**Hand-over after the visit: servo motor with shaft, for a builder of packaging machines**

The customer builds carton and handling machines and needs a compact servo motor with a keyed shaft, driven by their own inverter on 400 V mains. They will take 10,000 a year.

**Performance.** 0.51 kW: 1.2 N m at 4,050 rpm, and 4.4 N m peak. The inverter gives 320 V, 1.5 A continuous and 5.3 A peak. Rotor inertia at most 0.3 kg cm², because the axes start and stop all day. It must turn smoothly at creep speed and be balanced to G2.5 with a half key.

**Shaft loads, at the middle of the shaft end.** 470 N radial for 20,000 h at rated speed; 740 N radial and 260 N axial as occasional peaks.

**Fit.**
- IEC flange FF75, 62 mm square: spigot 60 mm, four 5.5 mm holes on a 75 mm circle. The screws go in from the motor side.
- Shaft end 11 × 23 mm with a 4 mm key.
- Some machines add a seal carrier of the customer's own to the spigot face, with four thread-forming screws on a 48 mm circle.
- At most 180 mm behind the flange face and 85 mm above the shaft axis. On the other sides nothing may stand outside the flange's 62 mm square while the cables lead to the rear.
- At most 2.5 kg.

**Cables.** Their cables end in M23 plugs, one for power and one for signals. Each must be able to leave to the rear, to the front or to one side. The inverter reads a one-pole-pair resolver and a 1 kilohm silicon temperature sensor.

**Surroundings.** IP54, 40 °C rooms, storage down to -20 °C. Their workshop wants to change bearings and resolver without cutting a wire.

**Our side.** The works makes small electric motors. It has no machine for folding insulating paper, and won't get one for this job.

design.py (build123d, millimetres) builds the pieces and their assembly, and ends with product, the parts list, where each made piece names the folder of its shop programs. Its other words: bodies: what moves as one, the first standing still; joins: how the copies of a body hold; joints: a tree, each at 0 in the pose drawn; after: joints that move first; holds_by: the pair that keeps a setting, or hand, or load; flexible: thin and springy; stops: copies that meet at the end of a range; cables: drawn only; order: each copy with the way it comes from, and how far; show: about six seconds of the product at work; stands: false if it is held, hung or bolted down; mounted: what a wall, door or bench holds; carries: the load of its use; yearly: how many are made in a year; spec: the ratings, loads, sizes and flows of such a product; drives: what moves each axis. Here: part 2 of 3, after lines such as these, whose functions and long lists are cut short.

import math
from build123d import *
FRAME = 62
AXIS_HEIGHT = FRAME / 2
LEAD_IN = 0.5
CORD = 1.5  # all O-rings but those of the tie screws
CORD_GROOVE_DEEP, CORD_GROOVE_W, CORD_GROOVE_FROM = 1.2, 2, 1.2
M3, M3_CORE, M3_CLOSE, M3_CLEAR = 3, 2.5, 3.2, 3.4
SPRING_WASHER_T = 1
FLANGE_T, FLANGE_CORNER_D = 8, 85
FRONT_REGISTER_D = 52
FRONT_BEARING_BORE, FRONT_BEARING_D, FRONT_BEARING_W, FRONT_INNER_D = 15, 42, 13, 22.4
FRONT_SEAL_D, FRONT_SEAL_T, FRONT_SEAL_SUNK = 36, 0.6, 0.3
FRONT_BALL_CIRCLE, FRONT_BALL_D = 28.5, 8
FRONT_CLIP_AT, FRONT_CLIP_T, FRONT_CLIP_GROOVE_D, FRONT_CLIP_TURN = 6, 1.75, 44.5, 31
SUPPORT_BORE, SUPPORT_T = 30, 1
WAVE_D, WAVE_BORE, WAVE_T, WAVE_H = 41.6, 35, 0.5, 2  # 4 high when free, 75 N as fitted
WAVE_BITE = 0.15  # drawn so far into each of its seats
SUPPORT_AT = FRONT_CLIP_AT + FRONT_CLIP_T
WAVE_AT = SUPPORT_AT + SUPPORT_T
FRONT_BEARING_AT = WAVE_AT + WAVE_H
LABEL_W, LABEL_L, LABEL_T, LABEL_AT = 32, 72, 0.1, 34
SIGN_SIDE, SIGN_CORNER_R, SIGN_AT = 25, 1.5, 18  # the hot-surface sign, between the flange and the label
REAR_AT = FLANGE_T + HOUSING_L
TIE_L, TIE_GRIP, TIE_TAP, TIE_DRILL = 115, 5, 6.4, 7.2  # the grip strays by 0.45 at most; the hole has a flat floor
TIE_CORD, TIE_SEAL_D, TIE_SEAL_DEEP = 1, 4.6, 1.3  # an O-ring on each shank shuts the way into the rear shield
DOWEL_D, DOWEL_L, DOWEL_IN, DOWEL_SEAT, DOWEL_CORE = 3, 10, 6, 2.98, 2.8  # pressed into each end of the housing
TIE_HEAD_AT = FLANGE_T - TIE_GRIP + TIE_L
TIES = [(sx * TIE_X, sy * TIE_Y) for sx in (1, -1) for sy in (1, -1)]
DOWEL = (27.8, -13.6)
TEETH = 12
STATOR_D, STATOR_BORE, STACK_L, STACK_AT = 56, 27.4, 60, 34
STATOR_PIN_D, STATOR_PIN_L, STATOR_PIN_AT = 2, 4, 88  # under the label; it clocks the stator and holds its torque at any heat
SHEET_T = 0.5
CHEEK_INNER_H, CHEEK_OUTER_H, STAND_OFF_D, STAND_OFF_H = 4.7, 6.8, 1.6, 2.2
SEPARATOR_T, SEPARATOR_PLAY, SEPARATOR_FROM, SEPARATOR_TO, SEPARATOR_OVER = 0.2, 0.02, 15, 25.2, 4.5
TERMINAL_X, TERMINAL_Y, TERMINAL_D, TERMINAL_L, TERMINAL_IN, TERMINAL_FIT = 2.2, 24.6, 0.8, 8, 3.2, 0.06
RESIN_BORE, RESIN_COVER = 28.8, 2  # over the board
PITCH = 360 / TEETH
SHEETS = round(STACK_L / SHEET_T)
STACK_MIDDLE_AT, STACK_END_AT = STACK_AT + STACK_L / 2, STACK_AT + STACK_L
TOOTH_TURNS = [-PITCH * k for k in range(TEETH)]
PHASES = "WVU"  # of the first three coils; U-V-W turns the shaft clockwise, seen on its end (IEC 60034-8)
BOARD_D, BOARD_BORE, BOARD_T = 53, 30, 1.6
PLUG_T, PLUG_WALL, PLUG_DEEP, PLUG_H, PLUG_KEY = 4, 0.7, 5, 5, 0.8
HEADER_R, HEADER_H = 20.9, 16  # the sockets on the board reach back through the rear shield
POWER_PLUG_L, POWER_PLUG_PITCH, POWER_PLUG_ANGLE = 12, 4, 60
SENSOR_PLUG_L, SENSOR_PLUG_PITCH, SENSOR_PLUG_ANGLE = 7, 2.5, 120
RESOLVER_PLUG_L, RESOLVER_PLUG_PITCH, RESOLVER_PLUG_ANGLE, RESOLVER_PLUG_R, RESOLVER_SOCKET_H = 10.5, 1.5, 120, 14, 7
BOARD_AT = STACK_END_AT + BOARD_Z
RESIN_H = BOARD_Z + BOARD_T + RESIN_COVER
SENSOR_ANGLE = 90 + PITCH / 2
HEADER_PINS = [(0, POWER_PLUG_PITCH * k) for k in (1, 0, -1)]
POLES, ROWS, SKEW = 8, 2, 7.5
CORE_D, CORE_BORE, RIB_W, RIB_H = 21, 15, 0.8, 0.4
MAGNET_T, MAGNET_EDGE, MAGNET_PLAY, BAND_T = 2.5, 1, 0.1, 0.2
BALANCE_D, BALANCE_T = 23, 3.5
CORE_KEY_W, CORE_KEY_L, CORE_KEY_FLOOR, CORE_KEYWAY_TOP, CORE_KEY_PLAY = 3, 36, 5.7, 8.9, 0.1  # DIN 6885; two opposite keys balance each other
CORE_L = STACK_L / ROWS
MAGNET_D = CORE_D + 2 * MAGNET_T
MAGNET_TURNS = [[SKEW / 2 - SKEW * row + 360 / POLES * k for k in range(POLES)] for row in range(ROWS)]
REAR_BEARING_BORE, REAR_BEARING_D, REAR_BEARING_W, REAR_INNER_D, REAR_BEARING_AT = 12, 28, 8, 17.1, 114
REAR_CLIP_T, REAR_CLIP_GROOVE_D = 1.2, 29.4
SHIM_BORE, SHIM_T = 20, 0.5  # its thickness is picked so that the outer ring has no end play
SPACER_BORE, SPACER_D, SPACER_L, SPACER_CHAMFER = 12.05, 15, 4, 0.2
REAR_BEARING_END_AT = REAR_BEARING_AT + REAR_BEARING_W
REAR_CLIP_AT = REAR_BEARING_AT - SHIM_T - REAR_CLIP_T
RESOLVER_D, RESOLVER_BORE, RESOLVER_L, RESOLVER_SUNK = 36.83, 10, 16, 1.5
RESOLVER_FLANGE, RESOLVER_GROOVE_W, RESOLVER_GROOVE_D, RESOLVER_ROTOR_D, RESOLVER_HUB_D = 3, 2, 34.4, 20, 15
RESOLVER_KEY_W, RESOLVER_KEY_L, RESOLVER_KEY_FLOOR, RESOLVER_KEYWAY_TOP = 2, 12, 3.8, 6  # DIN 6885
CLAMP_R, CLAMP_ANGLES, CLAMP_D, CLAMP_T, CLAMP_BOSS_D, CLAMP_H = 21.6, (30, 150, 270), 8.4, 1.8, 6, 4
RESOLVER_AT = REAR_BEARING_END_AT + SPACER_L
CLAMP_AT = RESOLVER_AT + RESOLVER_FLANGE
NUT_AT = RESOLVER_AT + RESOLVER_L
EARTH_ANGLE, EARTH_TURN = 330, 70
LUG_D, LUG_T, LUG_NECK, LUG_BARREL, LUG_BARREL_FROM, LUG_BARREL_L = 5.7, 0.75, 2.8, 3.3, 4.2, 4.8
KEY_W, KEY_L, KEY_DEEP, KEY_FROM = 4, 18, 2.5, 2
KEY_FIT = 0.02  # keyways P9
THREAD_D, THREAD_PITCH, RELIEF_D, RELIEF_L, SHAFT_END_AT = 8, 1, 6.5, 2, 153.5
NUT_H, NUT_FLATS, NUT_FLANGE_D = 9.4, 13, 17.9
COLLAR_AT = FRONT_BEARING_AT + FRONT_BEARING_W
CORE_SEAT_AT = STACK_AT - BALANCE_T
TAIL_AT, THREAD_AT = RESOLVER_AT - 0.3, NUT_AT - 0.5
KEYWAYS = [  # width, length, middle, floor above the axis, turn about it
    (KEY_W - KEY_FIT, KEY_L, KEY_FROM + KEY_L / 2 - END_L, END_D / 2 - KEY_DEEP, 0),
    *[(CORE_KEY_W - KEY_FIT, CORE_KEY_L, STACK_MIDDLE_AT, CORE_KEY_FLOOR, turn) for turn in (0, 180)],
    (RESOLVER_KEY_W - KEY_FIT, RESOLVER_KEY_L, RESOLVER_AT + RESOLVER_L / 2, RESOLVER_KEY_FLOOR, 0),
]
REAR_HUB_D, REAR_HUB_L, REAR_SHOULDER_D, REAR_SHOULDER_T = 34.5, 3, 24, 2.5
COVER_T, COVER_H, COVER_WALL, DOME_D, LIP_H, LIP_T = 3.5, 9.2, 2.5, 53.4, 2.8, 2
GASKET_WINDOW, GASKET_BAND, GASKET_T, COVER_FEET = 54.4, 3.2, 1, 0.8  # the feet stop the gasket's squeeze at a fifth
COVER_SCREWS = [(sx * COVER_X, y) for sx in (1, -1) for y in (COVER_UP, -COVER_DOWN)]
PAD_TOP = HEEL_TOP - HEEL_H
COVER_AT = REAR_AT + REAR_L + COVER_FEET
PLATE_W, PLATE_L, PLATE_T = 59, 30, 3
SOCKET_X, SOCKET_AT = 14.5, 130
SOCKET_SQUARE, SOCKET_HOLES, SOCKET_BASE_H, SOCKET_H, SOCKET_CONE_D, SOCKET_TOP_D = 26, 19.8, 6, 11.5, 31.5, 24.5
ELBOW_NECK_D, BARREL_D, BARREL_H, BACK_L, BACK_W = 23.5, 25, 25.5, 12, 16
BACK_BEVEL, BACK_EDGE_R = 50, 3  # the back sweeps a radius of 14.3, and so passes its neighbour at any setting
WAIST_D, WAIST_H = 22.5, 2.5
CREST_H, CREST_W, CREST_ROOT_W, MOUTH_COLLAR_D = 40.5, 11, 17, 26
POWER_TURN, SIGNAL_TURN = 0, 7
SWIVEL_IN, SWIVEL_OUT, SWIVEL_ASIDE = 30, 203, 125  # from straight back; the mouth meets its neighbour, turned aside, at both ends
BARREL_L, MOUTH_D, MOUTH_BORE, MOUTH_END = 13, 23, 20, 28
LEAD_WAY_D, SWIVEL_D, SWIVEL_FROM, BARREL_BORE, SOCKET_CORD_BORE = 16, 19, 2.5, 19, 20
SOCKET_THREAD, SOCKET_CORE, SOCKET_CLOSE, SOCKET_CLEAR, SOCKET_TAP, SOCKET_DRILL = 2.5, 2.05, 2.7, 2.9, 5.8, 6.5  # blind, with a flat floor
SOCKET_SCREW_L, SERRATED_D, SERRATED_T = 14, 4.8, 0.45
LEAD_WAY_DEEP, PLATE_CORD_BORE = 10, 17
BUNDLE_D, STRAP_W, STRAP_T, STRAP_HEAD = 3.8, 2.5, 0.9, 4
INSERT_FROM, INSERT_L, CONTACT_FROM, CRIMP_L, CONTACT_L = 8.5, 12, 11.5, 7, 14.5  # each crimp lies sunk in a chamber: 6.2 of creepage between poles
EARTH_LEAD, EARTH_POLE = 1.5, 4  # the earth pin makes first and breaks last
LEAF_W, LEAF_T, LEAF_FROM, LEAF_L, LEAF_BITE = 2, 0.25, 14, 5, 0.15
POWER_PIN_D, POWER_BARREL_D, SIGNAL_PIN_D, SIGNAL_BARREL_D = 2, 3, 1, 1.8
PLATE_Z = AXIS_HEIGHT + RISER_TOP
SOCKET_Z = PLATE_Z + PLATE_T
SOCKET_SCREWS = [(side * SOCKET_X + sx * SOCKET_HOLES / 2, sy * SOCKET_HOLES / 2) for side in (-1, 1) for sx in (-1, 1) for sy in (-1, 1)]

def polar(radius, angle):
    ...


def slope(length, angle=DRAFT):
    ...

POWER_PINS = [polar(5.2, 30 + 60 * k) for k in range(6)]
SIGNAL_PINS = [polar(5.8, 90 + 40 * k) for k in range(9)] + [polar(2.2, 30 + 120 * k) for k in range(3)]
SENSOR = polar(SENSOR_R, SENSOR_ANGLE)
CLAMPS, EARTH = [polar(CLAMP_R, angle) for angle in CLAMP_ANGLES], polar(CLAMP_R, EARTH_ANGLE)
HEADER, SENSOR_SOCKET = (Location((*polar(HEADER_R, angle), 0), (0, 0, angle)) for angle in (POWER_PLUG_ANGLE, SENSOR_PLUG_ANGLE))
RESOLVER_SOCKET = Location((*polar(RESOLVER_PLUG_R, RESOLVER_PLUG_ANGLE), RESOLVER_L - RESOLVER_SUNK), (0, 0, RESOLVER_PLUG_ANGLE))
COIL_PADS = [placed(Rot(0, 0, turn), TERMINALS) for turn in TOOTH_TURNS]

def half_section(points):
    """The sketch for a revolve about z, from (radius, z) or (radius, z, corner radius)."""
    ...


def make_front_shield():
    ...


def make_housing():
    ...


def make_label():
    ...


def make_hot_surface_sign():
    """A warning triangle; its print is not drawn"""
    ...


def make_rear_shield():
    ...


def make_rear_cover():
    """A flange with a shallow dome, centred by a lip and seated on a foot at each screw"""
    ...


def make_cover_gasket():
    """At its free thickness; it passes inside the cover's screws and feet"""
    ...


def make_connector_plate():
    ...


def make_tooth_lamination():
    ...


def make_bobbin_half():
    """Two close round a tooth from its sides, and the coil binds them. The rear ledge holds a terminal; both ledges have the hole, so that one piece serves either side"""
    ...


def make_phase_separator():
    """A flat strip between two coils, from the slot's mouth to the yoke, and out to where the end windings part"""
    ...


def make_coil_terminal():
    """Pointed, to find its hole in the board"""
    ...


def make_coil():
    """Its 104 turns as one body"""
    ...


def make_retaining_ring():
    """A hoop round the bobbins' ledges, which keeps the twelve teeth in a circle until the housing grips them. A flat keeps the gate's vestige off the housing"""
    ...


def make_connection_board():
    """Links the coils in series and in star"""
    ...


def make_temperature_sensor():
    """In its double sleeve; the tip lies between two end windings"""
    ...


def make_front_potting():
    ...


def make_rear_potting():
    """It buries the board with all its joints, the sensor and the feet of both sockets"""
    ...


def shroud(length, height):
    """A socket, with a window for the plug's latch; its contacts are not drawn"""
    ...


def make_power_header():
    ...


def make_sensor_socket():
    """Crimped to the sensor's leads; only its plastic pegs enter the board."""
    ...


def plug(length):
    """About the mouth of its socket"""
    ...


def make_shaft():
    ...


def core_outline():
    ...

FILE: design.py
def core_keyways():
    """Half the skew off the middle of two opposite poles, so that the second core, turned over, gives the whole of it."""
    with BuildSketch() as keyways:
        RectangleRounded(CORE_KEY_W + CORE_KEY_PLAY, 2 * CORE_KEYWAY_TOP, 0.2, rotation=-SKEW / 2)
    return keyways.sketch


def make_rotor_core():
    """Low ribs space the magnets"""
    with BuildPart() as core:
        extrude(core_outline(), amount=CORE_L)
        Hole(CORE_BORE / 2)
        chamfer(core.edges().filter_by(GeomType.CIRCLE).filter_by(lambda e: e.radius == CORE_BORE / 2), LEAD_IN)
        extrude(core_keyways(), amount=CORE_L, mode=Mode.SUBTRACT)
    return core.part


def sintered_ring(bore, d, height, lead_in):
    with BuildPart() as ring:
        Cylinder(d / 2, height, align=(Align.CENTER, Align.CENTER, Align.MIN))
        Hole(bore / 2)
        chamfer(ring.edges().filter_by(GeomType.CIRCLE).filter_by(lambda e: e.radius == bore / 2), lead_in)
    return ring.part


def make_balance_ring():
    """Stock for balancing to G2.5, 2.5 g mm: each hole of 2.5 x 3 that the balancing machine drills into its rim takes out 1 g mm"""
    return sintered_ring(CORE_BORE, BALANCE_D, BALANCE_T, LEAD_IN)


def make_resolver_spacer():
    return sintered_ring(SPACER_BORE, SPACER_D, SPACER_L, SPACER_CHAMFER)


def make_magnet():
    """Thick in the middle and thin at the edges, for a sinusoidal field"""
    foot = CORE_D / 2
    half = 180 / POLES - math.degrees(math.asin((RIB_W / 2 + MAGNET_PLAY) / foot))
    left, right = polar(foot + MAGNET_EDGE, 90 + half), polar(foot + MAGNET_EDGE, 90 - half)
    with BuildPart() as magnet:
        with BuildSketch():
            with BuildLine():
                CenterArc((0, 0), foot, 90 - half, 2 * half)
                Line(polar(foot, 90 + half), left)
                ThreePointArc(left, (0, MAGNET_D / 2), right)
                Line(right, polar(foot, 90 - half))
            make_face()
        extrude(amount=CORE_L)
    return magnet.part


def plain_ring(bore, d, height):
    with BuildPart() as ring:
        with BuildSketch():
            Circle(d / 2)
            Circle(bore / 2, mode=Mode.SUBTRACT)
        extrude(amount=height)
    return ring.part


def make_rotor_band():
    return plain_ring(MAGNET_D, MAGNET_D + 2 * BAND_T, STACK_L)


def parallel_key(width, length):
    """DIN 6885 A."""
    with BuildPart() as key:
        with BuildSketch(Plane.XZ):
            SlotOverall(length, width, rotation=90)
        extrude(amount=-width)
        chamfer(key.faces().sort_by(Axis.Y)[0].edges() + key.faces().sort_by(Axis.Y)[-1].edges(), 0.2)
    return key.part


# ---------------------------------------------------------------- bearings and what holds them


def inner_ring(bore, d, width, corner):
    with BuildPart() as ring:
        revolve(half_section([(bore / 2, 0, corner), (d / 2, 0), (d / 2, width), (bore / 2, width, corner)]))
    return ring.part


def outer_ring(inner_d, seal_d, d, width, sunk, corner):
    """With the room of the balls filled"""
    gap, seal = inner_d / 2 + 0.05, seal_d / 2
    with BuildPart() as ring:
        revolve(half_section([(gap, sunk), (seal, sunk), (seal, 0), (d / 2, 0, corner), (d / 2, width, corner), (seal, width), (seal, width - sunk), (gap, width - sunk)]))
    return ring.part


def make_front_bearing_inner():
    with BuildPart() as ring:
        add(inner_ring(FRONT_BEARING_BORE, FRONT_INNER_D, FRONT_BEARING_W, 1))
        with Locations((0, 0, FRONT_BEARING_W / 2)):  # raceway
            Torus(FRONT_BALL_CIRCLE / 2, FRONT_BALL_D / 2 + 0.03, mode=Mode.SUBTRACT)
    return ring.part


def make_front_bearing_outer():
    with BuildPart() as ring:
        add(outer_ring(FRONT_INNER_D, FRONT_SEAL_D, FRONT_BEARING_D, FRONT_BEARING_W, FRONT_SEAL_SUNK + FRONT_SEAL_T, 1))
        with Locations((0, 0, FRONT_BEARING_W / 2)):  # the row of balls
            Torus(FRONT_BALL_CIRCLE / 2, FRONT_BALL_D / 2)
    return ring.part


def make_front_bearing_seal():
    return plain_ring(FRONT_INNER_D + 0.1, FRONT_SEAL_D, FRONT_SEAL_T)


def make_rear_bearing_inner():
    return inner_ring(REAR_BEARING_BORE, REAR_INNER_D, REAR_BEARING_W, 0.3)


def make_rear_bearing_outer():
    return outer_ring(REAR_INNER_D, REAR_SHOULDER_D - 1, REAR_BEARING_D, REAR_BEARING_W, 0.3, 0.3)


def bore_circlip(groove, thick, lug, back, hole, turn):
    """DIN 472, sprung into its groove, with the gap at -y and a lug so many degrees to each side of it."""
    outer, width = groove / 2, 4.5 * hole
    with BuildSketch() as eye:
        with Locations(Rot(0, 0, turn)), Locations((0, -outer)):
            RectangleRounded(width, 2 * lug, 0.7 * hole)
    with BuildPart() as clip:
        with BuildSketch() as flat:
            Circle(outer + back)
            with Locations((0, -0.2 * back)):
                Circle(outer - 0.8 * back, mode=Mode.SUBTRACT)
            Polygon((0, 0), polar(2 * groove, -90 - turn), polar(2 * groove, turn - 90), align=None, mode=Mode.SUBTRACT)
            add(eye.sketch)
            mirror(eye.sketch, about=Plane.YZ)
            for amount in (0.4 * back, -0.4 * back):  # blends the lugs into the ring
                offset(amount=amount)
            Circle(outer, mode=Mode.INTERSECT)
            with Locations(*[polar(outer - lug / 2, side * turn - 90) for side in (-1, 1)]):
                Circle(hole / 2, mode=Mode.SUBTRACT)
        extrude(amount=thick)
    return clip.part


def make_front_circlip():
    return bore_circlip(FRONT_CLIP_GROOVE_D, FRONT_CLIP_T, lug=5.7, back=4.1, hole=2.5, turn=32)


def make_rear_circlip():
    return bore_circlip(REAR_CLIP_GROOVE_D, REAR_CLIP_T, lug=4.8, back=2.9, hole=2, turn=34)


def make_rear_shim():
    return plain_ring(SHIM_BORE, REAR_BEARING_D - 0.1, SHIM_T)


def make_support_ring():
    return plain_ring(SUPPORT_BORE, FRONT_BEARING_D - 0.1, SUPPORT_T)


def make_wave_washer():
    wave = (WAVE_H - WAVE_T) / 2 + WAVE_BITE
    rims = [Edge.make_spline([(*polar(d / 2, a), wave + wave * math.cos(math.radians(3 * a))) for a in range(0, 360, 10)], periodic=True) for d in (WAVE_BORE, WAVE_D)]
    with BuildPart() as washer:
        extrude(Face.make_surface_from_curves(*rims), amount=WAVE_T, dir=(0, 0, 1))
    return washer.part


def o_ring(bore, cord=CORD):
    with BuildPart() as ring:
        Torus((bore + cord) / 2, cord / 2)
    return ring.part


# ---------------------------------------------------------------- resolver


def make_resolver_stator():
    """A steel case with a groove for the clamps, and a socket on its back"""
    bore, case, groove = RESOLVER_ROTOR_D / 2 + 0.3, RESOLVER_D / 2, RESOLVER_GROOVE_D / 2
    land = RESOLVER_FLANGE + RESOLVER_GROOVE_W
    with BuildPart() as stator:
        revolve(half_section([(bore, 1), (case - 2, 1), (case - 2, 0), (case, 0, 0.3), (case, RESOLVER_FLANGE), (groove, RESOLVER_FLANGE), (groove, land), (case, land),
                              (case, RESOLVER_L, 0.3), (case - 1, RESOLVER_L), (case - 1, RESOLVER_L - RESOLVER_SUNK), (bore, RESOLVER_L - RESOLVER_SUNK)]))
        with Locations(RESOLVER_SOCKET):
            add(shroud(RESOLVER_PLUG_L, RESOLVER_SOCKET_H))
    return stator.part


def make_resolver_rotor():
    bore, hub, core, end = RESOLVER_BORE / 2, RESOLVER_HUB_D / 2, RESOLVER_ROTOR_D / 2, RESOLVER_L - RESOLVER_SUNK
    with BuildPart() as rotor:
        revolve(half_section([(bore, 0, 0.3), (hub, 0), (hub, 1), (core, 1, 1), (core, end, 1), (hub, end), (hub, RESOLVER_L), (bore, RESOLVER_L, 0.3)]))
        Box(RESOLVER_KEY_W + KEY_FIT, RESOLVER_KEYWAY_TOP, RESOLVER_L, align=(Align.CENTER, Align.MIN, Align.MIN), mode=Mode.SUBTRACT)
    return rotor.part


def make_resolver_clamp():
    """A servo cleat. With its flat inward it passes the resolver's case; half a turn brings its rim into the groove"""
    hole, rim, boss = M3_CLOSE / 2, CLAMP_D / 2, CLAMP_BOSS_D / 2
    with BuildPart() as clamp:
        revolve(half_section([(hole, 0), (rim, 0), (rim, CLAMP_T), (boss - 0.05, CLAMP_T), (boss - 0.05, CLAMP_H, 0.2), (hole, CLAMP_H)]))
        split(bisect_by=Plane.YZ.offset(boss), keep=Keep.BOTTOM)
    return clamp.part


# ---------------------------------------------------------------- connectors: z up from the flange's foot, the mouth at +y

BARREL = Plane((0, 0, BARREL_H), x_dir=(-1, 0, 0), z_dir=(0, 1, 0))


def make_connector_flange():
    swivel, groove = SWIVEL_D / 2 + 0.03, SOCKET_CORD_BORE / 2
    with BuildPart() as flange:
        revolve(half_section([(0, 0), (SOCKET_SQUARE, 0), (SOCKET_SQUARE, SOCKET_BASE_H), (SOCKET_CONE_D / 2, SOCKET_BASE_H), (SOCKET_TOP_D / 2, SOCKET_H), (0, SOCKET_H)]))
        with BuildSketch():
            RectangleRounded(SOCKET_SQUARE, SOCKET_SQUARE, 1)
        extrude(amount=SOCKET_H, mode=Mode.INTERSECT)
        revolve(half_section([(0, 0), (LEAD_WAY_D / 2, 0), (LEAD_WAY_D / 2, SWIVEL_FROM), (swivel, SWIVEL_FROM), (swivel, SOCKET_H - LEAD_IN), (swivel + LEAD_IN, SOCKET_H), (0, SOCKET_H)]), mode=Mode.SUBTRACT)
        revolve(half_section([(groove, 0), (groove + CORD_GROOVE_W, 0), (groove + CORD_GROOVE_W, CORD_GROOVE_DEEP), (groove, CORD_GROOVE_DEEP)]), mode=Mode.SUBTRACT)
        with Locations((0, 0, SOCKET_H)), GridLocations(SOCKET_HOLES, SOCKET_HOLES, 2, 2):
            CounterBoreHole(SOCKET_CLOSE / 2, 2.6, SOCKET_H - SOCKET_BASE_H)
    return flange.part


def make_connector_elbow():
    swivel, waist, neck, barrel = SWIVEL_D / 2, WAIST_D / 2, ELBOW_NECK_D / 2, BARREL_D / 2
    crest = CREST_H - BARREL_H
    with BuildPart() as elbow:
        with BuildSketch(BARREL.offset(-BACK_L)):
            Circle(barrel)
        extrude(amount=BACK_L + BARREL_L)
        chamfer(elbow.edges().filter_by(GeomType.CIRCLE), 0.8)
        with BuildSketch(Plane.XY.offset(SOCKET_H)) as plan:  # the closed back is bevelled at both sides
            side = [(BACK_W / 2, -BACK_L), (BACK_W, slope(BACK_W / 2, BACK_BEVEL) - BACK_L), (BACK_W, BARREL_L)]
            Polygon(*side, *[(-x, y) for x, y in side[::-1]], align=None)
            fillet(plan.vertices().group_by(Axis.Y)[0], BACK_EDGE_R)
        extrude(amount=CREST_H, mode=Mode.INTERSECT)
        with BuildSketch(BARREL.offset(1.5 - BACK_L)) as lug:  # crest over the back's latch
            with Locations((0, barrel - 3.2)):
                Trapezoid(CREST_ROOT_W, crest - barrel + 3.2, math.degrees(math.atan2(crest - barrel + 3.2, (CREST_ROOT_W - CREST_W) / 2 + 0.4)), align=(Align.CENTER, Align.MIN))
            Circle(crest + 0.2, mode=Mode.INTERSECT)
        extrude(amount=BACK_L - 4)
        revolve(half_section([(0, SWIVEL_FROM + 0.2), (swivel, SWIVEL_FROM + 0.2, LEAD_IN), (swivel, SOCKET_H), (waist, SOCKET_H), (waist, SOCKET_H + WAIST_H), (neck, SOCKET_H + WAIST_H + neck - waist),
                              (neck, BARREL_H), (0, BARREL_H)]))
        with BuildSketch(BARREL.offset(3.5 - BACK_L)):
            Circle(BARREL_BORE / 2)
        extrude(amount=BACK_L + BARREL_L, mode=Mode.SUBTRACT)
        Cylinder(LEAD_WAY_D / 2, BARREL_H, align=(Align.CENTER, Align.CENTER, Align.MIN), mode=Mode.SUBTRACT)
    return elbow.part


def make_connector_mouth():
    """The bare M23 x 1 thread, drawn plain, with a key for the plug; about the barrel's axis."""
    length = MOUTH_END - BARREL_L
    with BuildPart() as mouth:
        revolve(half_section([(MOUTH_BORE / 2, 0), (MOUTH_COLLAR_D / 2, 0, 0.5), (MOUTH_COLLAR_D / 2, 4, 0.5), (MOUTH_D / 2, 4), (MOUTH_D / 2, length - 0.6), (MOUTH_D / 2 - 0.6, length),
                              (MOUTH_BORE / 2 + 0.3, length), (MOUTH_BORE / 2, length - 0.3)]))
        with Locations((0, MOUTH_BORE / 2, 0)):
            Box(1.6, 1.6, length - 1, align=(Align.CENTER, Align.CENTER, Align.MIN))
    return mouth.part


def insert(pins, d):
    """A chamber for each contact; its tail reaches back into the elbow"""
    tail, head, step = BARREL_BORE / 2 - 0.1, MOUTH_BORE / 2, BARREL_L - INSERT_FROM
    with BuildPart() as body:
        revolve(half_section([(0, 0), (tail, 0, LEAD_IN), (tail, step), (head, step, 0.2), (head, INSERT_L, 0.3), (0, INSERT_L)]))
        with Locations((0, head, 0)):
            Box(1.7, 1.7, 2 * INSERT_L, mode=Mode.SUBTRACT)
        with Locations(*pins):
            Hole(d / 2)
    return body.part


def make_power_insert():
    with BuildPart() as body:
        add(insert(POWER_PINS, POWER_BARREL_D))
        with Locations((*POWER_PINS[EARTH_POLE], LEAF_FROM - INSERT_FROM)):  # slot for the earthing spring
            Box(LEAF_W, MOUTH_BORE / 2, LEAF_L, align=(Align.CENTER, Align.MAX, Align.MIN), mode=Mode.SUBTRACT)
    return body.part


def make_earthing_spring():
    """Lies on the earth contact and presses on the bare bore of the shell"""
    foot, crown = POWER_PINS[EARTH_POLE][1] - (POWER_BARREL_D + LEAF_T) / 2, LEAF_T / 2 - MOUTH_BORE / 2 - LEAF_BITE
    with BuildPart() as spring:
        with BuildSketch(Plane.YZ):
            with BuildLine():
                FilletPolyline((foot, LEAF_L), (foot, LEAF_T / 2), (foot - 1, LEAF_T / 2), (crown, LEAF_L - 1.8), (crown, LEAF_L - 1), (crown + 0.6, LEAF_L - 0.3), radius=0.4)
            trace(line_width=LEAF_T)
        extrude(amount=LEAF_W / 2, both=True)
    return spring.part


def make_signal_insert():
    return insert(SIGNAL_PINS, SIGNAL_BARREL_D)


def contact(pin, barrel, length=CONTACT_L):
    with BuildPart() as body:
        revolve(half_section([(0, 0), (barrel / 2, 0), (barrel / 2, CRIMP_L), (pin / 2, CRIMP_L), (pin / 2, length, 0.4 * pin), (0, length)]))
    return body.part


def make_power_contact():
    return contact(POWER_PIN_D, POWER_BARREL_D)


def make_earth_contact():
    return contact(POWER_PIN_D, POWER_BARREL_D, CONTACT_L + EARTH_LEAD)


def make_signal_contact():
    return contact(SIGNAL_PIN_D, SIGNAL_BARREL_D)


def make_earth_lug():
    with BuildPart() as lug:
        with BuildSketch():
            Circle(LUG_D / 2)
            Rectangle(LUG_BARREL_FROM + 0.6, LUG_NECK, align=(Align.MIN, Align.CENTER))
            Circle(M3_CLOSE / 2, mode=Mode.SUBTRACT)
        extrude(amount=LUG_T)
        with BuildSketch(Plane.YZ.offset(LUG_BARREL_FROM)):
            with Locations((0, LUG_BARREL / 2)):
                Circle(LUG_BARREL / 2)
                Circle(LUG_BARREL / 2 - LUG_T, mode=Mode.SUBTRACT)
        extrude(amount=LUG_BARREL_L)
    return lug.part


def make_lead_tie():
    """Drawn tight round a connector's leads, so that they twist as one when it swivels"""
    with BuildPart() as tie:
        add(plain_ring(BUNDLE_D, BUNDLE_D + 2 * STRAP_T, STRAP_W))
        with Locations((0, BUNDLE_D / 2 + 0.1, STRAP_W / 2)):
            Box(STRAP_HEAD, STRAP_HEAD - 1, STRAP_HEAD, align=(Align.CENTER, Align.MIN, Align.CENTER))
    return tie.part


# ---------------------------------------------------------------- fasteners


def cap_screw(d, length):
    """ISO 4762."""
    head, key = {2.5: (4.5, 2), 3: (5.5, 2.5)}[d]
    with BuildPart() as screw:
        revolve(half_section([(0, -length), (d / 2 - 0.3, -length), (d / 2, 0.3 - length), (d / 2, 0), (head / 2, 0), (head / 2, d - 0.25), (head / 2 - 0.25, d), (0, d)]))
        with BuildSketch(Plane.XY.offset(d)):
            RegularPolygon(key / 2, 6, major_radius=False)
        extrude(amount=-0.55 * d, mode=Mode.SUBTRACT)
    return screw.part


def make_resolver_nut():
    """DIN 6927 M8 x 1"""
    flats, flange = NUT_FLATS / 2, NUT_FLANGE_D / 2
    with BuildPart() as nut:
        with BuildSketch():
            RegularPolygon(flats, 6, major_radius=False)
        extrude(amount=NUT_H)
        revolve(half_section([(0, 0), (flange, 0), (flange, NUT_H - 3.5), (flats - 1, NUT_H), (0, NUT_H)]), mode=Mode.INTERSECT)
        revolve(half_section([(0, 0), (flange, 0), (flange, 1.2), (flats - 1, 2.5), (0, 2.5)]))
        Hole(THREAD_D / 2)
    return nut.part


def dowel(d, length):
    with BuildPart() as pin:
        Cylinder(d / 2, length, align=(Align.CENTER, Align.CENTER, Align.MIN))
        chamfer(pin.edges().filter_by(GeomType.CIRCLE), d / 10)
    return pin.part


def make_connector_washer():
    return plain_ring(SOCKET_CLOSE, SERRATED_D, SERRATED_T)  # pressed flat; its teeth, which bite through the paint, are not drawn


def make_spring_washer():
    return plain_ring(3.1, 5.6, SPRING_WASHER_T)  # DIN 7980 M3, pressed flat


# ---------------------------------------------------------------- places

MOTOR = Location(Plane((0, 0, AXIS_HEIGHT), x_dir=(-1, 0, 0), z_dir=(0, 1, 0)))
FLIP = Location((0, 0, 0), (0, 180, 0))
IN_SLOT = Location((-SEPARATOR_T / 2, (SEPARATOR_FROM + SEPARATOR_TO) / 2, 0), (0, 90, 0))
POWER, SIGNAL = Location((-SOCKET_X, SOCKET_AT, SOCKET_Z)), Location((SOCKET_X, SOCKET_AT, SOCKET_Z))
POWER_ELBOW, SIGNAL_ELBOW = POWER * Rot(0, 0, POWER_TURN), SIGNAL * Rot(0, 0, SIGNAL_TURN)
CORD_MIDDLE = CORD_GROOVE_FROM + CORD_GROOVE_W / 2


def on_axis(station, turn=0, at=(0, 0)):
    return MOTOR * Location((*at, station), (0, 0, turn))


def in_barrel(elbow, station, at=(0, 0)):
    return elbow * Location(BARREL) * Location((*at, station))


def key_place(keyway):
    _, _, middle, floor, turn = keyway
    return on_axis(middle, turn) * Location((0, floor, 0))


EARTH_LUG = on_axis(REAR_AT + PAD_TOP, EARTH_TURN, EARTH)
BOARD_TOP = on_axis(BOARD_AT + BOARD_T)
POWER_PLUG, SENSOR_PLUG = (BOARD_TOP * place * Location((0, 0, HEADER_H)) for place in (HEADER, SENSOR_SOCKET))
RESOLVER_PLUG = on_axis(RESOLVER_AT) * RESOLVER_SOCKET * Location((0, 0, RESOLVER_SOCKET_H))
SOCKET_SEATS = [Location((x, SOCKET_AT + y, SOCKET_Z + SOCKET_BASE_H)) for x, y in SOCKET_SCREWS]
LIVE_PINS = [pin for k, pin in enumerate(POWER_PINS) if k != EARTH_POLE]

if __name__ == "__main__":
    lamination, bobbin, separator, terminal, coil, ring = make_tooth_lamination(), make_bobbin_half(), make_phase_separator(), make_coil_terminal(), make_coil(), make_retaining_ring()
    core, core_key, magnet, balance = make_rotor_core(), parallel_key(CORE_KEY_W, CORE_KEY_L), make_magnet(), make_balance_ring()
    flange, elbow, mouth, socket_ring = make_connector_flange(), make_connector_elbow(), make_connector_mouth(), o_ring(SOCKET_CORD_BORE)
    power_contact, signal_contact, lead_tie, seal, clamp = make_power_contact(), make_signal_contact(), make_lead_tie(), make_front_bearing_seal(), make_resolver_clamp()
    tie_screw, socket_screw, m3_screw, frame_dowel = cap_screw(M3, TIE_L), cap_screw(SOCKET_THREAD, SOCKET_SCREW_L), cap_screw(M3, 10), dowel(DOWEL_D, DOWEL_L)
    plate_ring, tie_ring, socket_washer, spring_washer = o_ring(PLATE_CORD_BORE), o_ring(M3, TIE_CORD), make_connector_washer(), make_spring_washer()
    assembly = Compound(children=[
        on_axis(FLANGE_T) * make_housing(),  # Housing-1
        on_axis(0) * make_front_shield(),  # Front shield-1
        on_axis(REAR_AT) * make_rear_shield(),  # Rear shield-1
        *[on_axis(at, 0, DOWEL) * frame_dowel for at in (FLANGE_T + DOWEL_IN - DOWEL_L, REAR_AT - DOWEL_IN)],  # Frame dowel
        Location((0, STATOR_PIN_AT, FRAME - STATOR_PIN_L)) * dowel(STATOR_PIN_D, STATOR_PIN_L),  # Stator pin-1
        on_axis(COVER_AT - COVER_FEET) * make_cover_gasket(),  # Cover gasket-1
        on_axis(COVER_AT) * make_rear_cover(),  # Rear cover-1
        Location((0, LABEL_AT + LABEL_L / 2, FRAME)) * make_label(),  # Rating label-1
        Location((0, SIGN_AT, FRAME)) * make_hot_surface_sign(),  # Hot-surface sign-1
        on_axis(FLANGE_T + CORD_MIDDLE) * o_ring(FRONT_REGISTER_D - 2 * CORD),  # Front O-ring-1
        on_axis(REAR_AT - CORD_MIDDLE) * o_ring(STATOR_D - 2 * CORD),  # Rear O-ring-1
        *[on_axis(REAR_AT + TIE_SEAL_DEEP / 2, 0, at) * tie_ring for at in TIES],  # Tie O-ring
        *[on_axis(TIE_HEAD_AT, 0, at) * tie_screw for at in TIES],  # Tie screw

        *[on_axis(COVER_AT + COVER_T, 0, at) * spring_washer for at in COVER_SCREWS],  # Cover washer
        *[on_axis(COVER_AT + COVER_T + SPRING_WASHER_T, 0, at) * m3_screw for at in COVER_SCREWS],  # Cover screw
        *[on_axis(STACK_AT + SHEET_T * i, turn) * lamination for turn in TOOTH_TURNS for i in range(SHEETS)],  # Tooth lamination
        *[on_axis(STACK_MIDDLE_AT, turn) * side * bobbin for turn in TOOTH_TURNS for side in (FLIP, Location())],  # Bobbin half
        *[on_axis(STACK_MIDDLE_AT, turn - PITCH / 2) * IN_SLOT * separator for turn in TOOTH_TURNS],  # Phase separator
        *[on_axis(STACK_MIDDLE_AT, turn) * coil for turn in TOOTH_TURNS],  # Stator coil
        *[on_axis(STACK_END_AT + CHEEK_OUTER_H - TERMINAL_IN, 0, at) * terminal for pads in COIL_PADS for at in pads],  # Coil terminal
        on_axis(STACK_AT) * FLIP * ring,  # Retaining ring-1
        on_axis(STACK_END_AT) * ring,  # Retaining ring-2
        on_axis(BOARD_AT) * make_connection_board(),  # Connection board-1
        BOARD_TOP * HEADER * make_power_header(),  # Power header-1
        BOARD_TOP * SENSOR_SOCKET * make_sensor_socket(),  # Sensor socket-1
        on_axis(STACK_END_AT + RESIN_H, 0, SENSOR) * make_temperature_sensor(),  # Temperature sensor-1
        on_axis(STACK_AT) * FLIP * make_front_potting(),  # Front potting-1
        on_axis(STACK_END_AT) * make_rear_potting(),  # Rear potting-1
        POWER_PLUG * plug(POWER_PLUG_L),  # Power plug-1
        SENSOR_PLUG * plug(SENSOR_PLUG_L),  # Sensor plug-1
        RESOLVER_PLUG * plug(RESOLVER_PLUG_L),  # Resolver plug-1
        on_axis(0) * make_shaft(),  # Shaft-1
        key_place(KEYWAYS[0]) * parallel_key(KEY_W, KEY_L),  # Key-1
        *[key_place(keyway) * core_key for keyway in KEYWAYS[1:3]],  # Core key
        key_place(KEYWAYS[3]) * parallel_key(RESOLVER_KEY_W, RESOLVER_KEY_L),  # Resolver key-1
        *[on_axis(at) * balance for at in (CORE_SEAT_AT, STACK_END_AT)],  # Balance ring
        on_axis(STACK_AT, SKEW / 2) * core,  # Rotor core-1
        on_axis(STACK_END_AT, -SKEW / 2) * FLIP * core,  # Rotor core-2
        *[on_axis(STACK_AT + CORE_L * row, turn) * magnet for row, turns in enumerate(MAGNET_TURNS) for turn in turns],  # Rotor magnet
        on_axis(STACK_AT) * make_rotor_band(),  # Rotor band-1
        on_axis(FRONT_CLIP_AT, FRONT_CLIP_TURN) * make_front_circlip(),  # Front circlip-1
        on_axis(SUPPORT_AT) * make_support_ring(),  # Support ring-1
        on_axis(WAVE_AT - WAVE_BITE) * make_wave_washer(),  # Wave washer-1
        on_axis(FRONT_BEARING_AT) * make_front_bearing_inner(),  # Front bearing inner ring-1
        on_axis(FRONT_BEARING_AT) * make_front_bearing_outer(),  # Front bearing outer ring-1
        *[on_axis(at) * seal for at in (FRONT_BEARING_AT + FRONT_SEAL_SUNK, COLLAR_AT - FRONT_SEAL_SUNK - FRONT_SEAL_T)],  # Front bearing seal
        on_axis(REAR_BEARING_AT) * make_rear_bearing_inner(),  # Rear bearing inner ring-1
        on_axis(REAR_BEARING_AT) * make_rear_bearing_outer(),  # Rear bearing outer ring-1
        on_axis(REAR_BEARING_AT - SHIM_T) * make_rear_shim(),  # Rear shim-1
        on_axis(REAR_CLIP_AT) * make_rear_circlip(),  # Rear circlip-1
        on_axis(REAR_BEARING_END_AT) * make_resolver_spacer(),  # Resolver spacer-1
        on_axis(RESOLVER_AT) * make_resolver_stator(),  # Resolver stator-1
        on_axis(RESOLVER_AT) * make_resolver_rotor(),  # Resolver rotor-1
        on_axis(NUT_AT) * make_resolver_nut(),  # Resolver nut-1
        *[on_axis(CLAMP_AT, angle, polar(CLAMP_R, angle)) * clamp for angle in CLAMP_ANGLES],  # Resolver clamp
        *[on_axis(CLAMP_AT + CLAMP_H, 0, at) * m3_screw for at in CLAMPS],  # Clamp screw
        EARTH_LUG * make_earth_lug(),  # Earth lug-1
        EARTH_LUG * Location((0, 0, LUG_T)) * spring_washer,  # Earth washer-1
        EARTH_LUG * Location((0, 0, LUG_T + SPRING_WASHER_T)) * cap_screw(M3, 6),  # Earth screw-1
        *[at * Location((0, 0, -PLATE_T)) * lead_tie for at in (POWER, SIGNAL)],  # Lead tie
        *[at * Location((0, 0, -PLATE_T - CORD_GROOVE_DEEP / 2)) * plate_ring for at in (POWER, SIGNAL)],  # Plate O-ring
        Location((0, SOCKET_AT, PLATE_Z)) * make_connector_plate(),  # Connector plate-1
        *[at * Location((0, 0, CORD_GROOVE_DEEP / 2)) * socket_ring for at in (POWER, SIGNAL)],  # Connector O-ring
        *[at * socket_washer for at in SOCKET_SEATS],  # Connector washer
        *[at * Location((0, 0, SERRATED_T)) * socket_screw for at in SOCKET_SEATS],  # Connector screw
        POWER * flange,  # Power connector flange-1
        POWER_ELBOW * elbow,  # Power connector elbow-1
        in_barrel(POWER_ELBOW, BARREL_L) * mouth,  # Power connector mouth-1
        in_barrel(POWER_ELBOW, INSERT_FROM) * make_power_insert(),  # Power insert-1
        in_barrel(POWER_ELBOW, LEAF_FROM) * make_earthing_spring(),  # Earthing spring-1
        in_barrel(POWER_ELBOW, CONTACT_FROM, POWER_PINS[EARTH_POLE]) * make_earth_contact(),  # Earth contact-1
        *[in_barrel(POWER_ELBOW, CONTACT_FROM, at) * power_contact for at in LIVE_PINS],  # Power contact
        SIGNAL * flange,  # Signal connector flange-1
        SIGNAL_ELBOW * elbow,  # Signal connector elbow-1
        in_barrel(SIGNAL_ELBOW, BARREL_L) * mouth,  # Signal connector mouth-1
        in_barrel(SIGNAL_ELBOW, INSERT_FROM) * make_signal_insert(),  # Signal insert-1
        *[in_barrel(SIGNAL_ELBOW, CONTACT_FROM, at) * signal_contact for at in SIGNAL_PINS],  # Signal contact
    ])


# ---------------------------------------------------------------- product


def copies(piece, count, first=1):
    return [f"{piece}-{n}" for n in range(first, first + count)]


def put(names, way=None, travel=None, **more):
    step = {"put": [names] if isinstance(names, str) else names, **more}
    return {**step, "from": way, "travel": travel} if way else step


def spot(place):
    return [round(v, 2) for v in place.position]


def heading(place, way):
    return [round(v, 3) for v in (place * Location(way)).position - place.position]


FRONT, REAR, UP, DOWN = [0, -1, 0], [0, 1, 0], [0, 0, 1], [0, 0, -1]
POTTING = ["Front potting-1", "Rear potting-1"]


def sheets(k):
    return copies("Tooth lamination", SHEETS, k * SHEETS + 1)


def tooth_joins(k):
    """Within the stator, glue is the sheets' bonding coat or the potting resin."""
    stack, halves, coil_copy = sheets(k), copies("Bobbin half", 2, 2 * k + 1), f"Stator coil-{k + 1}"
    return [
        *[[a, b, "glue"] for a, b in zip(stack, stack[1:])],
        *[join for half in halves for join in ([half, stack[SHEETS // 2], "glue"], [coil_copy, half, "tie"])],
        [f"Phase separator-{k + 1}", coil_copy, "glue"],
        *[join for pin, half in zip(copies("Coil terminal", 2, 2 * k + 1), halves) for join in ([pin, half, "press"], [pin, coil_copy, "solder"], [pin, "Connection board-1", "solder"])],
        *[[name, resin, "glue"] for resin in POTTING for name in (*halves, coil_copy)],
        ["Retaining ring-1", stack[0], "glue"], ["Retaining ring-2", stack[-1], "glue"],
        [stack[0], "Housing-1", "glue"],  # a shrink fit round all twelve teeth together, wetted with adhesive
    ]


def tooth_steps(k):
    stack, place = sheets(k), on_axis(0, TOOTH_TURNS[k])
    return {"group": f"tooth {k + 1}", "steps": [
        put(stack[0]),
        *[put(name, REAR, 3) for name in stack[1:]],
        put(f"Bobbin half-{2 * k + 1}", heading(place, (-1, 0, 0)), 10),
        put(f"Bobbin half-{2 * k + 2}", heading(place, (1, 0, 0)), 10),
        put(copies("Coil terminal", 2, 2 * k + 1), REAR, 10),
        put(f"Stator coil-{k + 1}", in_place="wound"),
    ]}


def screw_steps(name, count, carried, way, **more):
    """Each screw comes with its washer or cleat, which is captive under the rolled thread"""
    return [step for n in range(1, count + 1) for step in (
        {"group": f"{name} screw {n}", "steps": [put(f"{name} screw-{n}"), put(f"{carried}-{n}", [-v for v in way], 20)]},
        put(f"@{name} screw {n}", way, 40, **{word: values[n - 1] for word, values in more.items()}),
    )]


def connector_steps(name, elbow_place, insert_parts, contacts):
    mouth_way = heading(elbow_place, (0, 1, 0))
    return [
        {"group": f"{name} insert", "steps": [put(insert_parts), put(contacts, [-v for v in mouth_way], 20)]},
        {"group": f"{name} elbow", "steps": [put([f"{name} connector elbow-1", f"{name} connector mouth-1"]), put(f"@{name} insert", mouth_way, 25)]},
        put(f"@{name} elbow", UP, 45),
    ]


def lead(d, colour, start, side, angle, pin):
    """A lead from the points in start up through a connector's neck, at that angle in the tied bundle, to the contact at pin."""
    across = polar((BUNDLE_D - d) / 2, angle)
    body, fixed, elbow_place = ("power swivel", POWER, POWER_ELBOW) if side > 0 else ("signal swivel", SIGNAL, SIGNAL_ELBOW)
    return {"d": d, "finish": f"{colour} plastic", "through": [
        *[["frame", spot(place), heading(place, way)] for place, way in start],
        *[["frame", spot(fixed * Location((*across, z))), UP] for z in (-PLATE_T, STRAP_W - PLATE_T)],
        [body, spot(elbow_place * Location((*across, SOCKET_H + 2))), UP],
        *[[body, spot(in_barrel(elbow_place, station, pin)), heading(elbow_place, (0, 1, 0))] for station in (INSERT_FROM, CONTACT_FROM)],
    ]}


def from_plug(place, along):
    """Out of the back of a plug, so far along its row of poles."""
    return [(place * Location((0, along, PLUG_H)), (0, 0, 1))]


def from_resolver(k):
    """In a loop behind the plug, and forward over the resolver's case."""
    along = RESOLVER_PLUG_PITCH * (k - 2.5)
    return [*from_plug(RESOLVER_PLUG, along), *[(RESOLVER_PLUG * Location((7.5, along, z)), (0, 0, -1)) for z in (PLUG_H, -RESOLVER_SOCKET_H)]]


def sensor_lead(colour, side):
    """From the sensor into the side of its socket."""
    start = on_axis(STACK_END_AT + RESIN_H, SENSOR_ANGLE, SENSOR) * Location((-0.45 * side, 0, 0))
    end = BOARD_TOP * SENSOR_SOCKET * Location((-PLUG_T / 2, 1 + side * SENSOR_PLUG_PITCH / 2, RESIN_COVER + 3))
    return {"d": 0.8, "finish": f"{colour} plastic", "through": [["frame", spot(start), REAR], ["frame", spot(end), heading(end, (0.5, 0.87, 0))]]}


def swivel_angle(name, outward):
    """The joint's value with the mouth turned so far outward from straight back."""
    return outward - POWER_TURN if name == "power" else -outward - SIGNAL_TURN


def swivel_range(name):
    return sorted(swivel_angle(name, outward) for outward in (-SWIVEL_IN, SWIVEL_OUT))


SWIVELS = [("power", "signal", POWER), ("signal", "power", SIGNAL)]
RADIAL_LOAD, AXIAL_LOAD = 740, 260  # the most that the middle of the shaft end may bear; with 470 N radial the bearings last over 20,000 h
FRONT_BEARING = "deep-groove ball bearing 6302-2RS C3, 15 x 42 x 13, FKM seals, polyurea grease for 160 C"
REAR_BEARING = "deep-groove ball bearing 6001-2RS C3, 12 x 28 x 8, FKM seals, polyurea grease for 160 C"
RESOLVER = "frameless resolver size 15, 36.83 x 10 x 16, with keyway and 6-pole socket, one pole pair, 10 V 4 kHz"
POWER_INSERT = "M23 power connector insert, 5 poles and earth, 630 V, with earthing spring"
RESIN = "epoxy potting resin, mineral filled, class H, 1 W/m K"
POWER_SOCKET, SIGNAL_SOCKET = "angled swivel receptacle M23 for power, 630 V 20 A", "angled swivel receptacle M23 for signals, 160 V 7 A"
POWER_CONTACTS, SIGNAL_CONTACTS = ["Earth contact-1", *copies("Power contact", len(LIVE_PINS))], copies("Signal contact", len(SIGNAL_PINS))

product = {
    "name": "Synchronous servo motor, 62 mm frame, 0.51 kW, with resolver",
    "yearly": 10000,
    "pieces": {
        "Housing": {"folder": "housing", "material": "aluminium 6063-T6", "finish": "black paint"},
        "Front shield": {"folder": "front_shield", "material": "aluminium A380", "finish": "aluminium"},
        "Rear shield": {"folder": "rear_shield", "material": "aluminium A380", "finish": "black paint"},
        "Rear cover": {"folder": "rear_cover", "material": "aluminium A380", "finish": "black paint"},
        "Cover gasket": {"folder": "cover_gasket", "material": "rubber FKM", "finish": "black rubber"},
        "Connector plate": {"folder": "connector_plate", "material": "aluminium 5052-H32", "finish": "black paint"},
        "Rating label": {"folder": "rating_label", "material": "PET", "finish": "#c4cbcb plastic"},
        "Tooth lamination": {"folder": "tooth_lamination", "material": "electrical steel M400-50A", "finish": "steel"},
        "Bobbin half": {"folder": "bobbin_half", "material": "PPS-GF40", "finish": "#e6dcc0 plastic"},
        "Phase separator": {"folder": "phase_separator", "material": "PET", "finish": "#efe6cf plastic"},  # polyester faced with aramid paper, class F
        "Retaining ring": {"folder": "retaining_ring", "material": "PPS-GF40", "finish": "#e6dcc0 plastic"},
        "Connection board": {"folder": "connection_board", "material": "FR4", "finish": "green"},
        "Shaft": {"folder": "shaft", "material": "steel C45", "finish": "steel",
                  "threads": [{"male": True, "d": THREAD_D, "pitch": THREAD_PITCH, "from": [0, 0, THREAD_AT + RELIEF_L], "to": [0, 0, SHAFT_END_AT]}]},
        "Rotor core": {"folder": "rotor_core", "material": "sintered steel", "finish": "steel"},
        "Balance ring": {"folder": "balance_ring", "material": "sintered bronze", "finish": "bronze"},
        "Resolver spacer": {"folder": "resolver_spacer", "material": "sintered steel", "finish": "steel"},
        "Resolver clamp": {"bought": "servo cleat for M3, half turn, 8.4 x 4, hardened stainless", "material": "stainless steel 420", "finish": "stainless steel", "grams": 0.9},
        "Stator coil": {"bought": "enamelled copper winding wire 0.355 mm, grade 2, class H, 104 turns", "material": "copper", "finish": "copper", "grams": 14.5},
        "Coil terminal": {"bought": "solder pin 0.8 x 8, knurled foot, tinned", "material": "phosphor bronze", "finish": "tin", "grams": 0.035},
        "Front potting": {"bought": RESIN, "material": "epoxy", "finish": "#3a2e28 plastic", "grams": 11},
        "Rear potting": {"bought": RESIN, "material": "epoxy", "finish": "#3a2e28 plastic", "grams": 19},
        **{name: {"bought": f"{what}, keyed, latching, 155 C", "material": "PPS-GF40", "finish": "#e6dcc0 plastic", "grams": grams} for name, what, grams in (
            ("Power header", "shrouded board header, 3 poles, 4 mm pitch, 630 V 8 A", 1.4), ("Power plug", "crimp plug, 3 poles, 4 mm pitch, 630 V 8 A", 0.8),
            ("Sensor socket", "crimp socket with board pegs, 2 poles, 2.5 mm pitch", 0.7), ("Sensor plug", "crimp plug, 2 poles, 2.5 mm pitch", 0.4), ("Resolver plug", "crimp plug, 6 poles, 1.5 mm pitch", 0.6))},
        "Temperature sensor": {"bought": "temperature sensor KTY83-110, 1 kilohm, 3 x 8, double sleeve and leads with reinforced insulation, tested at 4 kV", "material": "epoxy", "finish": "white plastic", "grams": 0.15},
        "Rotor magnet": {"bought": "arc magnet NdFeB N42UH, 7.9 x 2.5 x 30, nickel plated", "material": "neodymium", "finish": "nickel", "grams": 3.6},
        "Rotor band": {"bought": "aramid cord with epoxy resin, wound 0.2 thick", "material": "aramid", "finish": "#c9a83a plastic", "grams": 1.4},
        "Key": {"bought": "parallel key DIN6885 A 4 x 4 x 18, steel C45", "material": "steel C45", "finish": "steel", "grams": 2.1},
        "Core key": {"bought": "parallel key DIN6885 A 3 x 3 x 36, steel C45", "material": "steel C45", "finish": "steel", "grams": 2.5},
        "Resolver key": {"bought": "parallel key DIN6885 A 2 x 2 x 12, steel C45", "material": "steel C45", "finish": "steel", "grams": 0.35},
        "Front bearing inner ring": {"bought": FRONT_BEARING, "material": "bearing steel 100Cr6", "finish": "bright steel", "grams": 20},
        "Front bearing outer ring": {"bought": FRONT_BEARING, "material": "bearing steel 100Cr6", "finish": "bright steel", "grams": 60},
        "Front bearing seal": {"bought": FRONT_BEARING, "material": "steel, rubber coated", "finish": "#3c1c20 plastic", "grams": 1},
        "Rear bearing inner ring": {"bought": REAR_BEARING, "material": "bearing steel 100Cr6", "finish": "bright steel", "grams": 7},
        "Rear bearing outer ring": {"bought": REAR_BEARING, "material": "bearing steel 100Cr6", "finish": "bright steel", "grams": 15},
        "Front circlip": {"bought": "bore circlip DIN 472 42 x 1.75, groove 44.5 x 1.85", "material": "spring steel", "finish": "blackened spring steel", "grams": 5.4},
        "Rear circlip": {"bought": "bore circlip DIN 472 28 x 1.2, groove 29.4 x 1.3", "material": "spring steel", "finish": "blackened spring steel", "grams": 1.8},
        "Rear shim": {"bought": "shim ring 20 x 28 x 0.5, steel, DIN 988", "material": "steel strip, cold rolled", "finish": "steel", "grams": 1.2},
        "Support ring": {"bought": "shim ring 30 x 42 x 1, steel, DIN 988", "material": "steel strip, cold rolled", "finish": "#77726b steel", "grams": 5.3},
        "Wave washer": {"bought": "wave spring washer for a bearing bore of 42, 41.6 x 35 x 0.5, 75 N", "material": "spring steel", "finish": "bright steel", "grams": 1.6, "flexible": True},
        "Resolver stator": {"bought": RESOLVER, "material": "steel and copper", "finish": "stainless steel", "grams": 65},
        "Resolver rotor": {"bought": RESOLVER, "material": "steel and copper", "finish": "#5c7a34 plastic", "grams": 22},
        "Resolver nut": {"bought": "all-metal flange lock nut DIN 6927 M8 x 1", "material": "steel", "finish": "zinc steel", "grams": 8,
                         "threads": [{"male": False, "d": THREAD_D, "pitch": THREAD_PITCH, "from": [0, 0, 0], "to": [0, 0, NUT_H]}]},
        "Front O-ring": {"bought": "ORING 49x1.5", "material": "rubber FKM"},
        "Rear O-ring": {"bought": "ORING 53x1.5", "material": "rubber FKM"},
        "Plate O-ring": {"bought": "ORING 17x1.5", "material": "rubber FKM"},
        "Connector O-ring": {"bought": "ORING 20x1.5", "material": "rubber FKM"},
        "Tie O-ring": {"bought": "ORING 3x1", "material": "rubber FKM"},
        "Tie screw": {"bought": f"through bolt M3 x {TIE_L} +-0.3, socket head, stainless A2-80, with a locking patch", "material": "stainless steel 304", "finish": "stainless steel", "grams": 7,
                      "threads": [{"male": True, "d": M3, "pitch": 0.5, "from": [0, 0, 12 - TIE_L], "to": [0, 0, -TIE_L]}]},
        "Frame dowel": {"bought": "ISO2338 3x10"},
        "Stator pin": {"bought": "grooved pin 2 x 4, steel, DIN 1473", "material": "steel", "finish": "steel", "grams": 0.1},
        "Hot-surface sign": {"bought": "self-adhesive warning sign, hot surface, ISO 7010 W017, side 25, polyester, for 150 C", "material": "PET", "finish": "yellow plastic", "grams": 0.04},
        "Cover screw": {"bought": "ISO4762 M3x10", "finish": "blackened steel"},
        "Connector screw": {"bought": f"ISO4762 M2.5x{SOCKET_SCREW_L}", "finish": "blackened steel"},
        "Connector washer": {"bought": "serrated lock washer M2.5, 2.7 x 4.8 x 0.45", "material": "spring steel", "finish": "zinc steel", "grams": 0.04},
        "Clamp screw": {"bought": "ISO4762 M3x10"},  # with a locking patch on its thread
        **{f"{name} washer": {"bought": "lock washer DIN 7980 M3, 3.1 x 5.6 x 1", "material": "spring steel", "finish": "blackened spring steel", "grams": 0.1} for name in ("Cover", "Earth")},
        "Earth screw": {"bought": "ISO4762 M3x6"},
        "Lead tie": {"bought": "cable tie 2.5 x 100, heat-stabilised, cut short", "material": "PA6", "finish": "white plastic", "grams": 0.1},
        "Earth lug": {"bought": "crimp ring terminal M3, bare, 0.5-1.5 mm2", "material": "copper, tinned", "finish": "tin", "grams": 0.4},
        **{f"{name} connector {part}": {"bought": unit, "material": "zinc", "finish": finish, "grams": grams}
           for name, unit in (("Power", POWER_SOCKET), ("Signal", SIGNAL_SOCKET))
           for part, finish, grams in (("flange", "black paint", 24), ("elbow", "black paint", 48), ("mouth", "nickel", 13))},
        "Power insert": {"bought": POWER_INSERT, "material": "PBT-GF30 V0", "finish": "grey plastic", "grams": 4.8},
        "Earthing spring": {"bought": POWER_INSERT, "material": "phosphor bronze", "finish": "tin", "grams": 0.05, "flexible": True},
        "Signal insert": {"bought": "M23 signal connector insert, 12 poles, 160 V", "material": "PBT-GF30 V0", "finish": "grey plastic", "grams": 5},
        "Power contact": {"bought": "crimp pin contact 2 mm, gold plated, 20 A", "material": "brass", "finish": "gold", "grams": 0.6},
        "Earth contact": {"bought": "crimp pin contact 2 mm, leading, for the earth, gold plated, 20 A", "material": "brass", "finish": "gold", "grams": 0.65},
        "Signal contact": {"bought": "crimp pin contact 1 mm, gold plated, 7 A", "material": "brass", "finish": "gold", "grams": 0.25},
    },
    "bodies": {
        "frame": ["Housing-1"],
        "rotor": ["Shaft-1", "Key-1", *copies("Core key", 2), *copies("Balance ring", 2), *copies("Rotor core", ROWS), *copies("Rotor magnet", ROWS * POLES), "Rotor band-1", "Front bearing inner ring-1",
                  "Rear bearing inner ring-1", "Resolver spacer-1", "Resolver key-1", "Resolver rotor-1", "Resolver nut-1"],
        "power swivel": ["Power connector elbow-1", "Power connector mouth-1", "Power insert-1", "Earthing spring-1", *POWER_CONTACTS],
        "signal swivel": ["Signal connector elbow-1", "Signal connector mouth-1", "Signal insert-1", *SIGNAL_CONTACTS],
    },
    "joins": [
        *[join for k in range(TEETH) for join in tooth_joins(k)],
        ["Power header-1", "Connection board-1", "solder"],
        *[[name, "Rear potting-1", "glue"] for name in ("Temperature sensor-1", "Sensor socket-1", "Connection board-1")],
        *[[name, "Housing-1", "glue"] for name in POTTING],
        *[[name, "Housing-1", "press"] for name in ("Stator pin-1", *copies("Frame dowel", 2))],
        ["Power plug-1", "Power header-1", "snap"], ["Sensor plug-1", "Sensor socket-1", "snap"], ["Resolver plug-1", "Resolver stator-1", "snap"],
        ["Rating label-1", "Housing-1", "glue"],
        ["Hot-surface sign-1", "Housing-1", "glue"],
        *[[name, "Shaft-1", "press"] for name in ("Key-1", *copies("Core key", 2), "Resolver key-1", "Front bearing inner ring-1", "Rear bearing inner ring-1")],
        *[[name, "Shaft-1", "glue"] for name in (*copies("Balance ring", 2), *copies("Rotor core", ROWS))],
        *[[name, f"Rotor core-{row + 1}", "glue"] for row in range(ROWS) for name in copies("Rotor magnet", POLES, row * POLES + 1)],
        ["Rotor band-1", "Rotor magnet-1", "tie"],  # wound over all sixteen magnets and cured
        ["Front circlip-1", "Front shield-1", "snap"], ["Rear circlip-1", "Rear shield-1", "snap"],
        # Inserts and contacts are held by latches of their own, and a release tool frees them
        *[[f"{name} insert-1", f"{name} connector mouth-1", "press"] for name in ("Power", "Signal")],
        *[[pin, f"{name} insert-1", "press"] for name, pins in (("Power", POWER_CONTACTS), ("Signal", SIGNAL_CONTACTS)) for pin in pins],
    ],
    "joints": [
        {"name": "shaft", "type": "hinge", "on": "frame", "moves": "rotor", "at": spot(on_axis(FRONT_BEARING_AT)), "axis": FRONT},
        # Each swivel turns past straight back and past straight ahead, until it meets its neighbour, and stays by its own friction
        *[{"name": f"{name} connector", "type": "hinge", "on": "frame", "moves": f"{name} swivel", "at": spot(place), "axis": UP, "range": swivel_range(name),
           "after": {f"{other} connector": swivel_angle(other, SWIVEL_ASIDE)}, "holds_by": [f"{name.title()} connector flange-1", f"{name.title()} connector elbow-1"]}
          for name, other, place in SWIVELS],
    ],
    "stops": [{"joint": f"{name} connector", "at": end, "between": [f"{name.title()} connector mouth-1", f"{other.title()} connector elbow-1"]} for name, other, _ in SWIVELS for end in swivel_range(name)],
    "drives": [{"joint": "shaft", "by": ["Stator coil-1", "Rotor magnet-1"], "rated": 1.2, "peak": 4.4, "speed": 4050 * 6, "brake": False}],
    # Motor supply: an inverter on 400 V mains, 320 V 270 Hz at rated speed, 1.5 A rated and 5.3 A peak. It also holds the fuses, safe torque off and the thermal trip.
    #   U, V, W: power contacts (20 A) - leads of 0.5 mm2 - power plug and header (8 A) - connection board - four coils each - star point on the board.
    #   Earth: leading contact - lead of 0.75 mm2 - lug under its own screw in the rear shield - bare joint faces and screws to the frame.
    #   The connector's shell is earthed from the same contact by the earthing spring; serrated washers and masked faces bond both flanges and the plate. The two brake contacts are idle.
    # Resolver supply: 10 V 4 kHz, 50 mA, from the inverter's feedback input. Reference, cosine and sine pairs go from the resolver plug to six signal contacts.
    # Temperature sensor: 2 mA from the same input, by two more signal contacts and the sensor plug; no part of this circuit lies on the board.
    "cables": [
        *[lead(1.4, colour, from_plug(POWER_PLUG, HEADER_PINS[PHASES.index(phase)][1]), 1, angle, POWER_PINS[pin]) for phase, colour, angle, pin in (("U", "black", 225, 2), ("V", "brown", 315, 1), ("W", "grey", 45, 0))],
        lead(1.6, "#9ab52a", [(EARTH_LUG * Location((LUG_BARREL_FROM + LUG_BARREL_L, 0, LUG_BARREL / 2)), (1, 0, 0)), (on_axis(CLAMP_AT + 4, 0, (23.8, 11)), (0, 1, 0))], 1, 135, POWER_PINS[EARTH_POLE]),
        *[lead(0.8, colour, from_resolver(k), -1, 202 - 45 * k, SIGNAL_PINS[pin]) for k, (colour, pin) in enumerate(zip(("red", "white", "orange", "black", "yellow", "blue"), (2, 3, 4, 5, 6, 7)))],
        *[lead(0.8, colour, from_plug(SENSOR_PLUG, side * SENSOR_PLUG_PITCH / 2), -1, 270 + 22 * side, SIGNAL_PINS[pin]) for colour, side, pin in (("pink", 1, 0), ("purple", -1, 1))],
        sensor_lead("pink", 1), sensor_lead("purple", -1),
    ],
    "order": [
        *[tooth_steps(k) for k in range(TEETH)],
        {"group": "board", "steps": [put("Connection board-1"), put("Power header-1", REAR, 10)]},
        {"group": "stator", "steps": [
            put("@tooth 1"),
            *[put(f"@tooth {k + 1}", heading(on_axis(0, TOOTH_TURNS[k + 1]), (0, 1, 0)), 20) for k in range(1, TEETH - 1)],
            put(f"@tooth {TEETH}", REAR, 85),
            put("Retaining ring-1", FRONT, 20),
            put("Retaining ring-2", REAR, 20),
            put(copies("Phase separator", TEETH), REAR, 85),
            put("@board", REAR, 15),
            put("Sensor socket-1", REAR, 10),
            put("Temperature sensor-1", REAR, 15),
        ]},
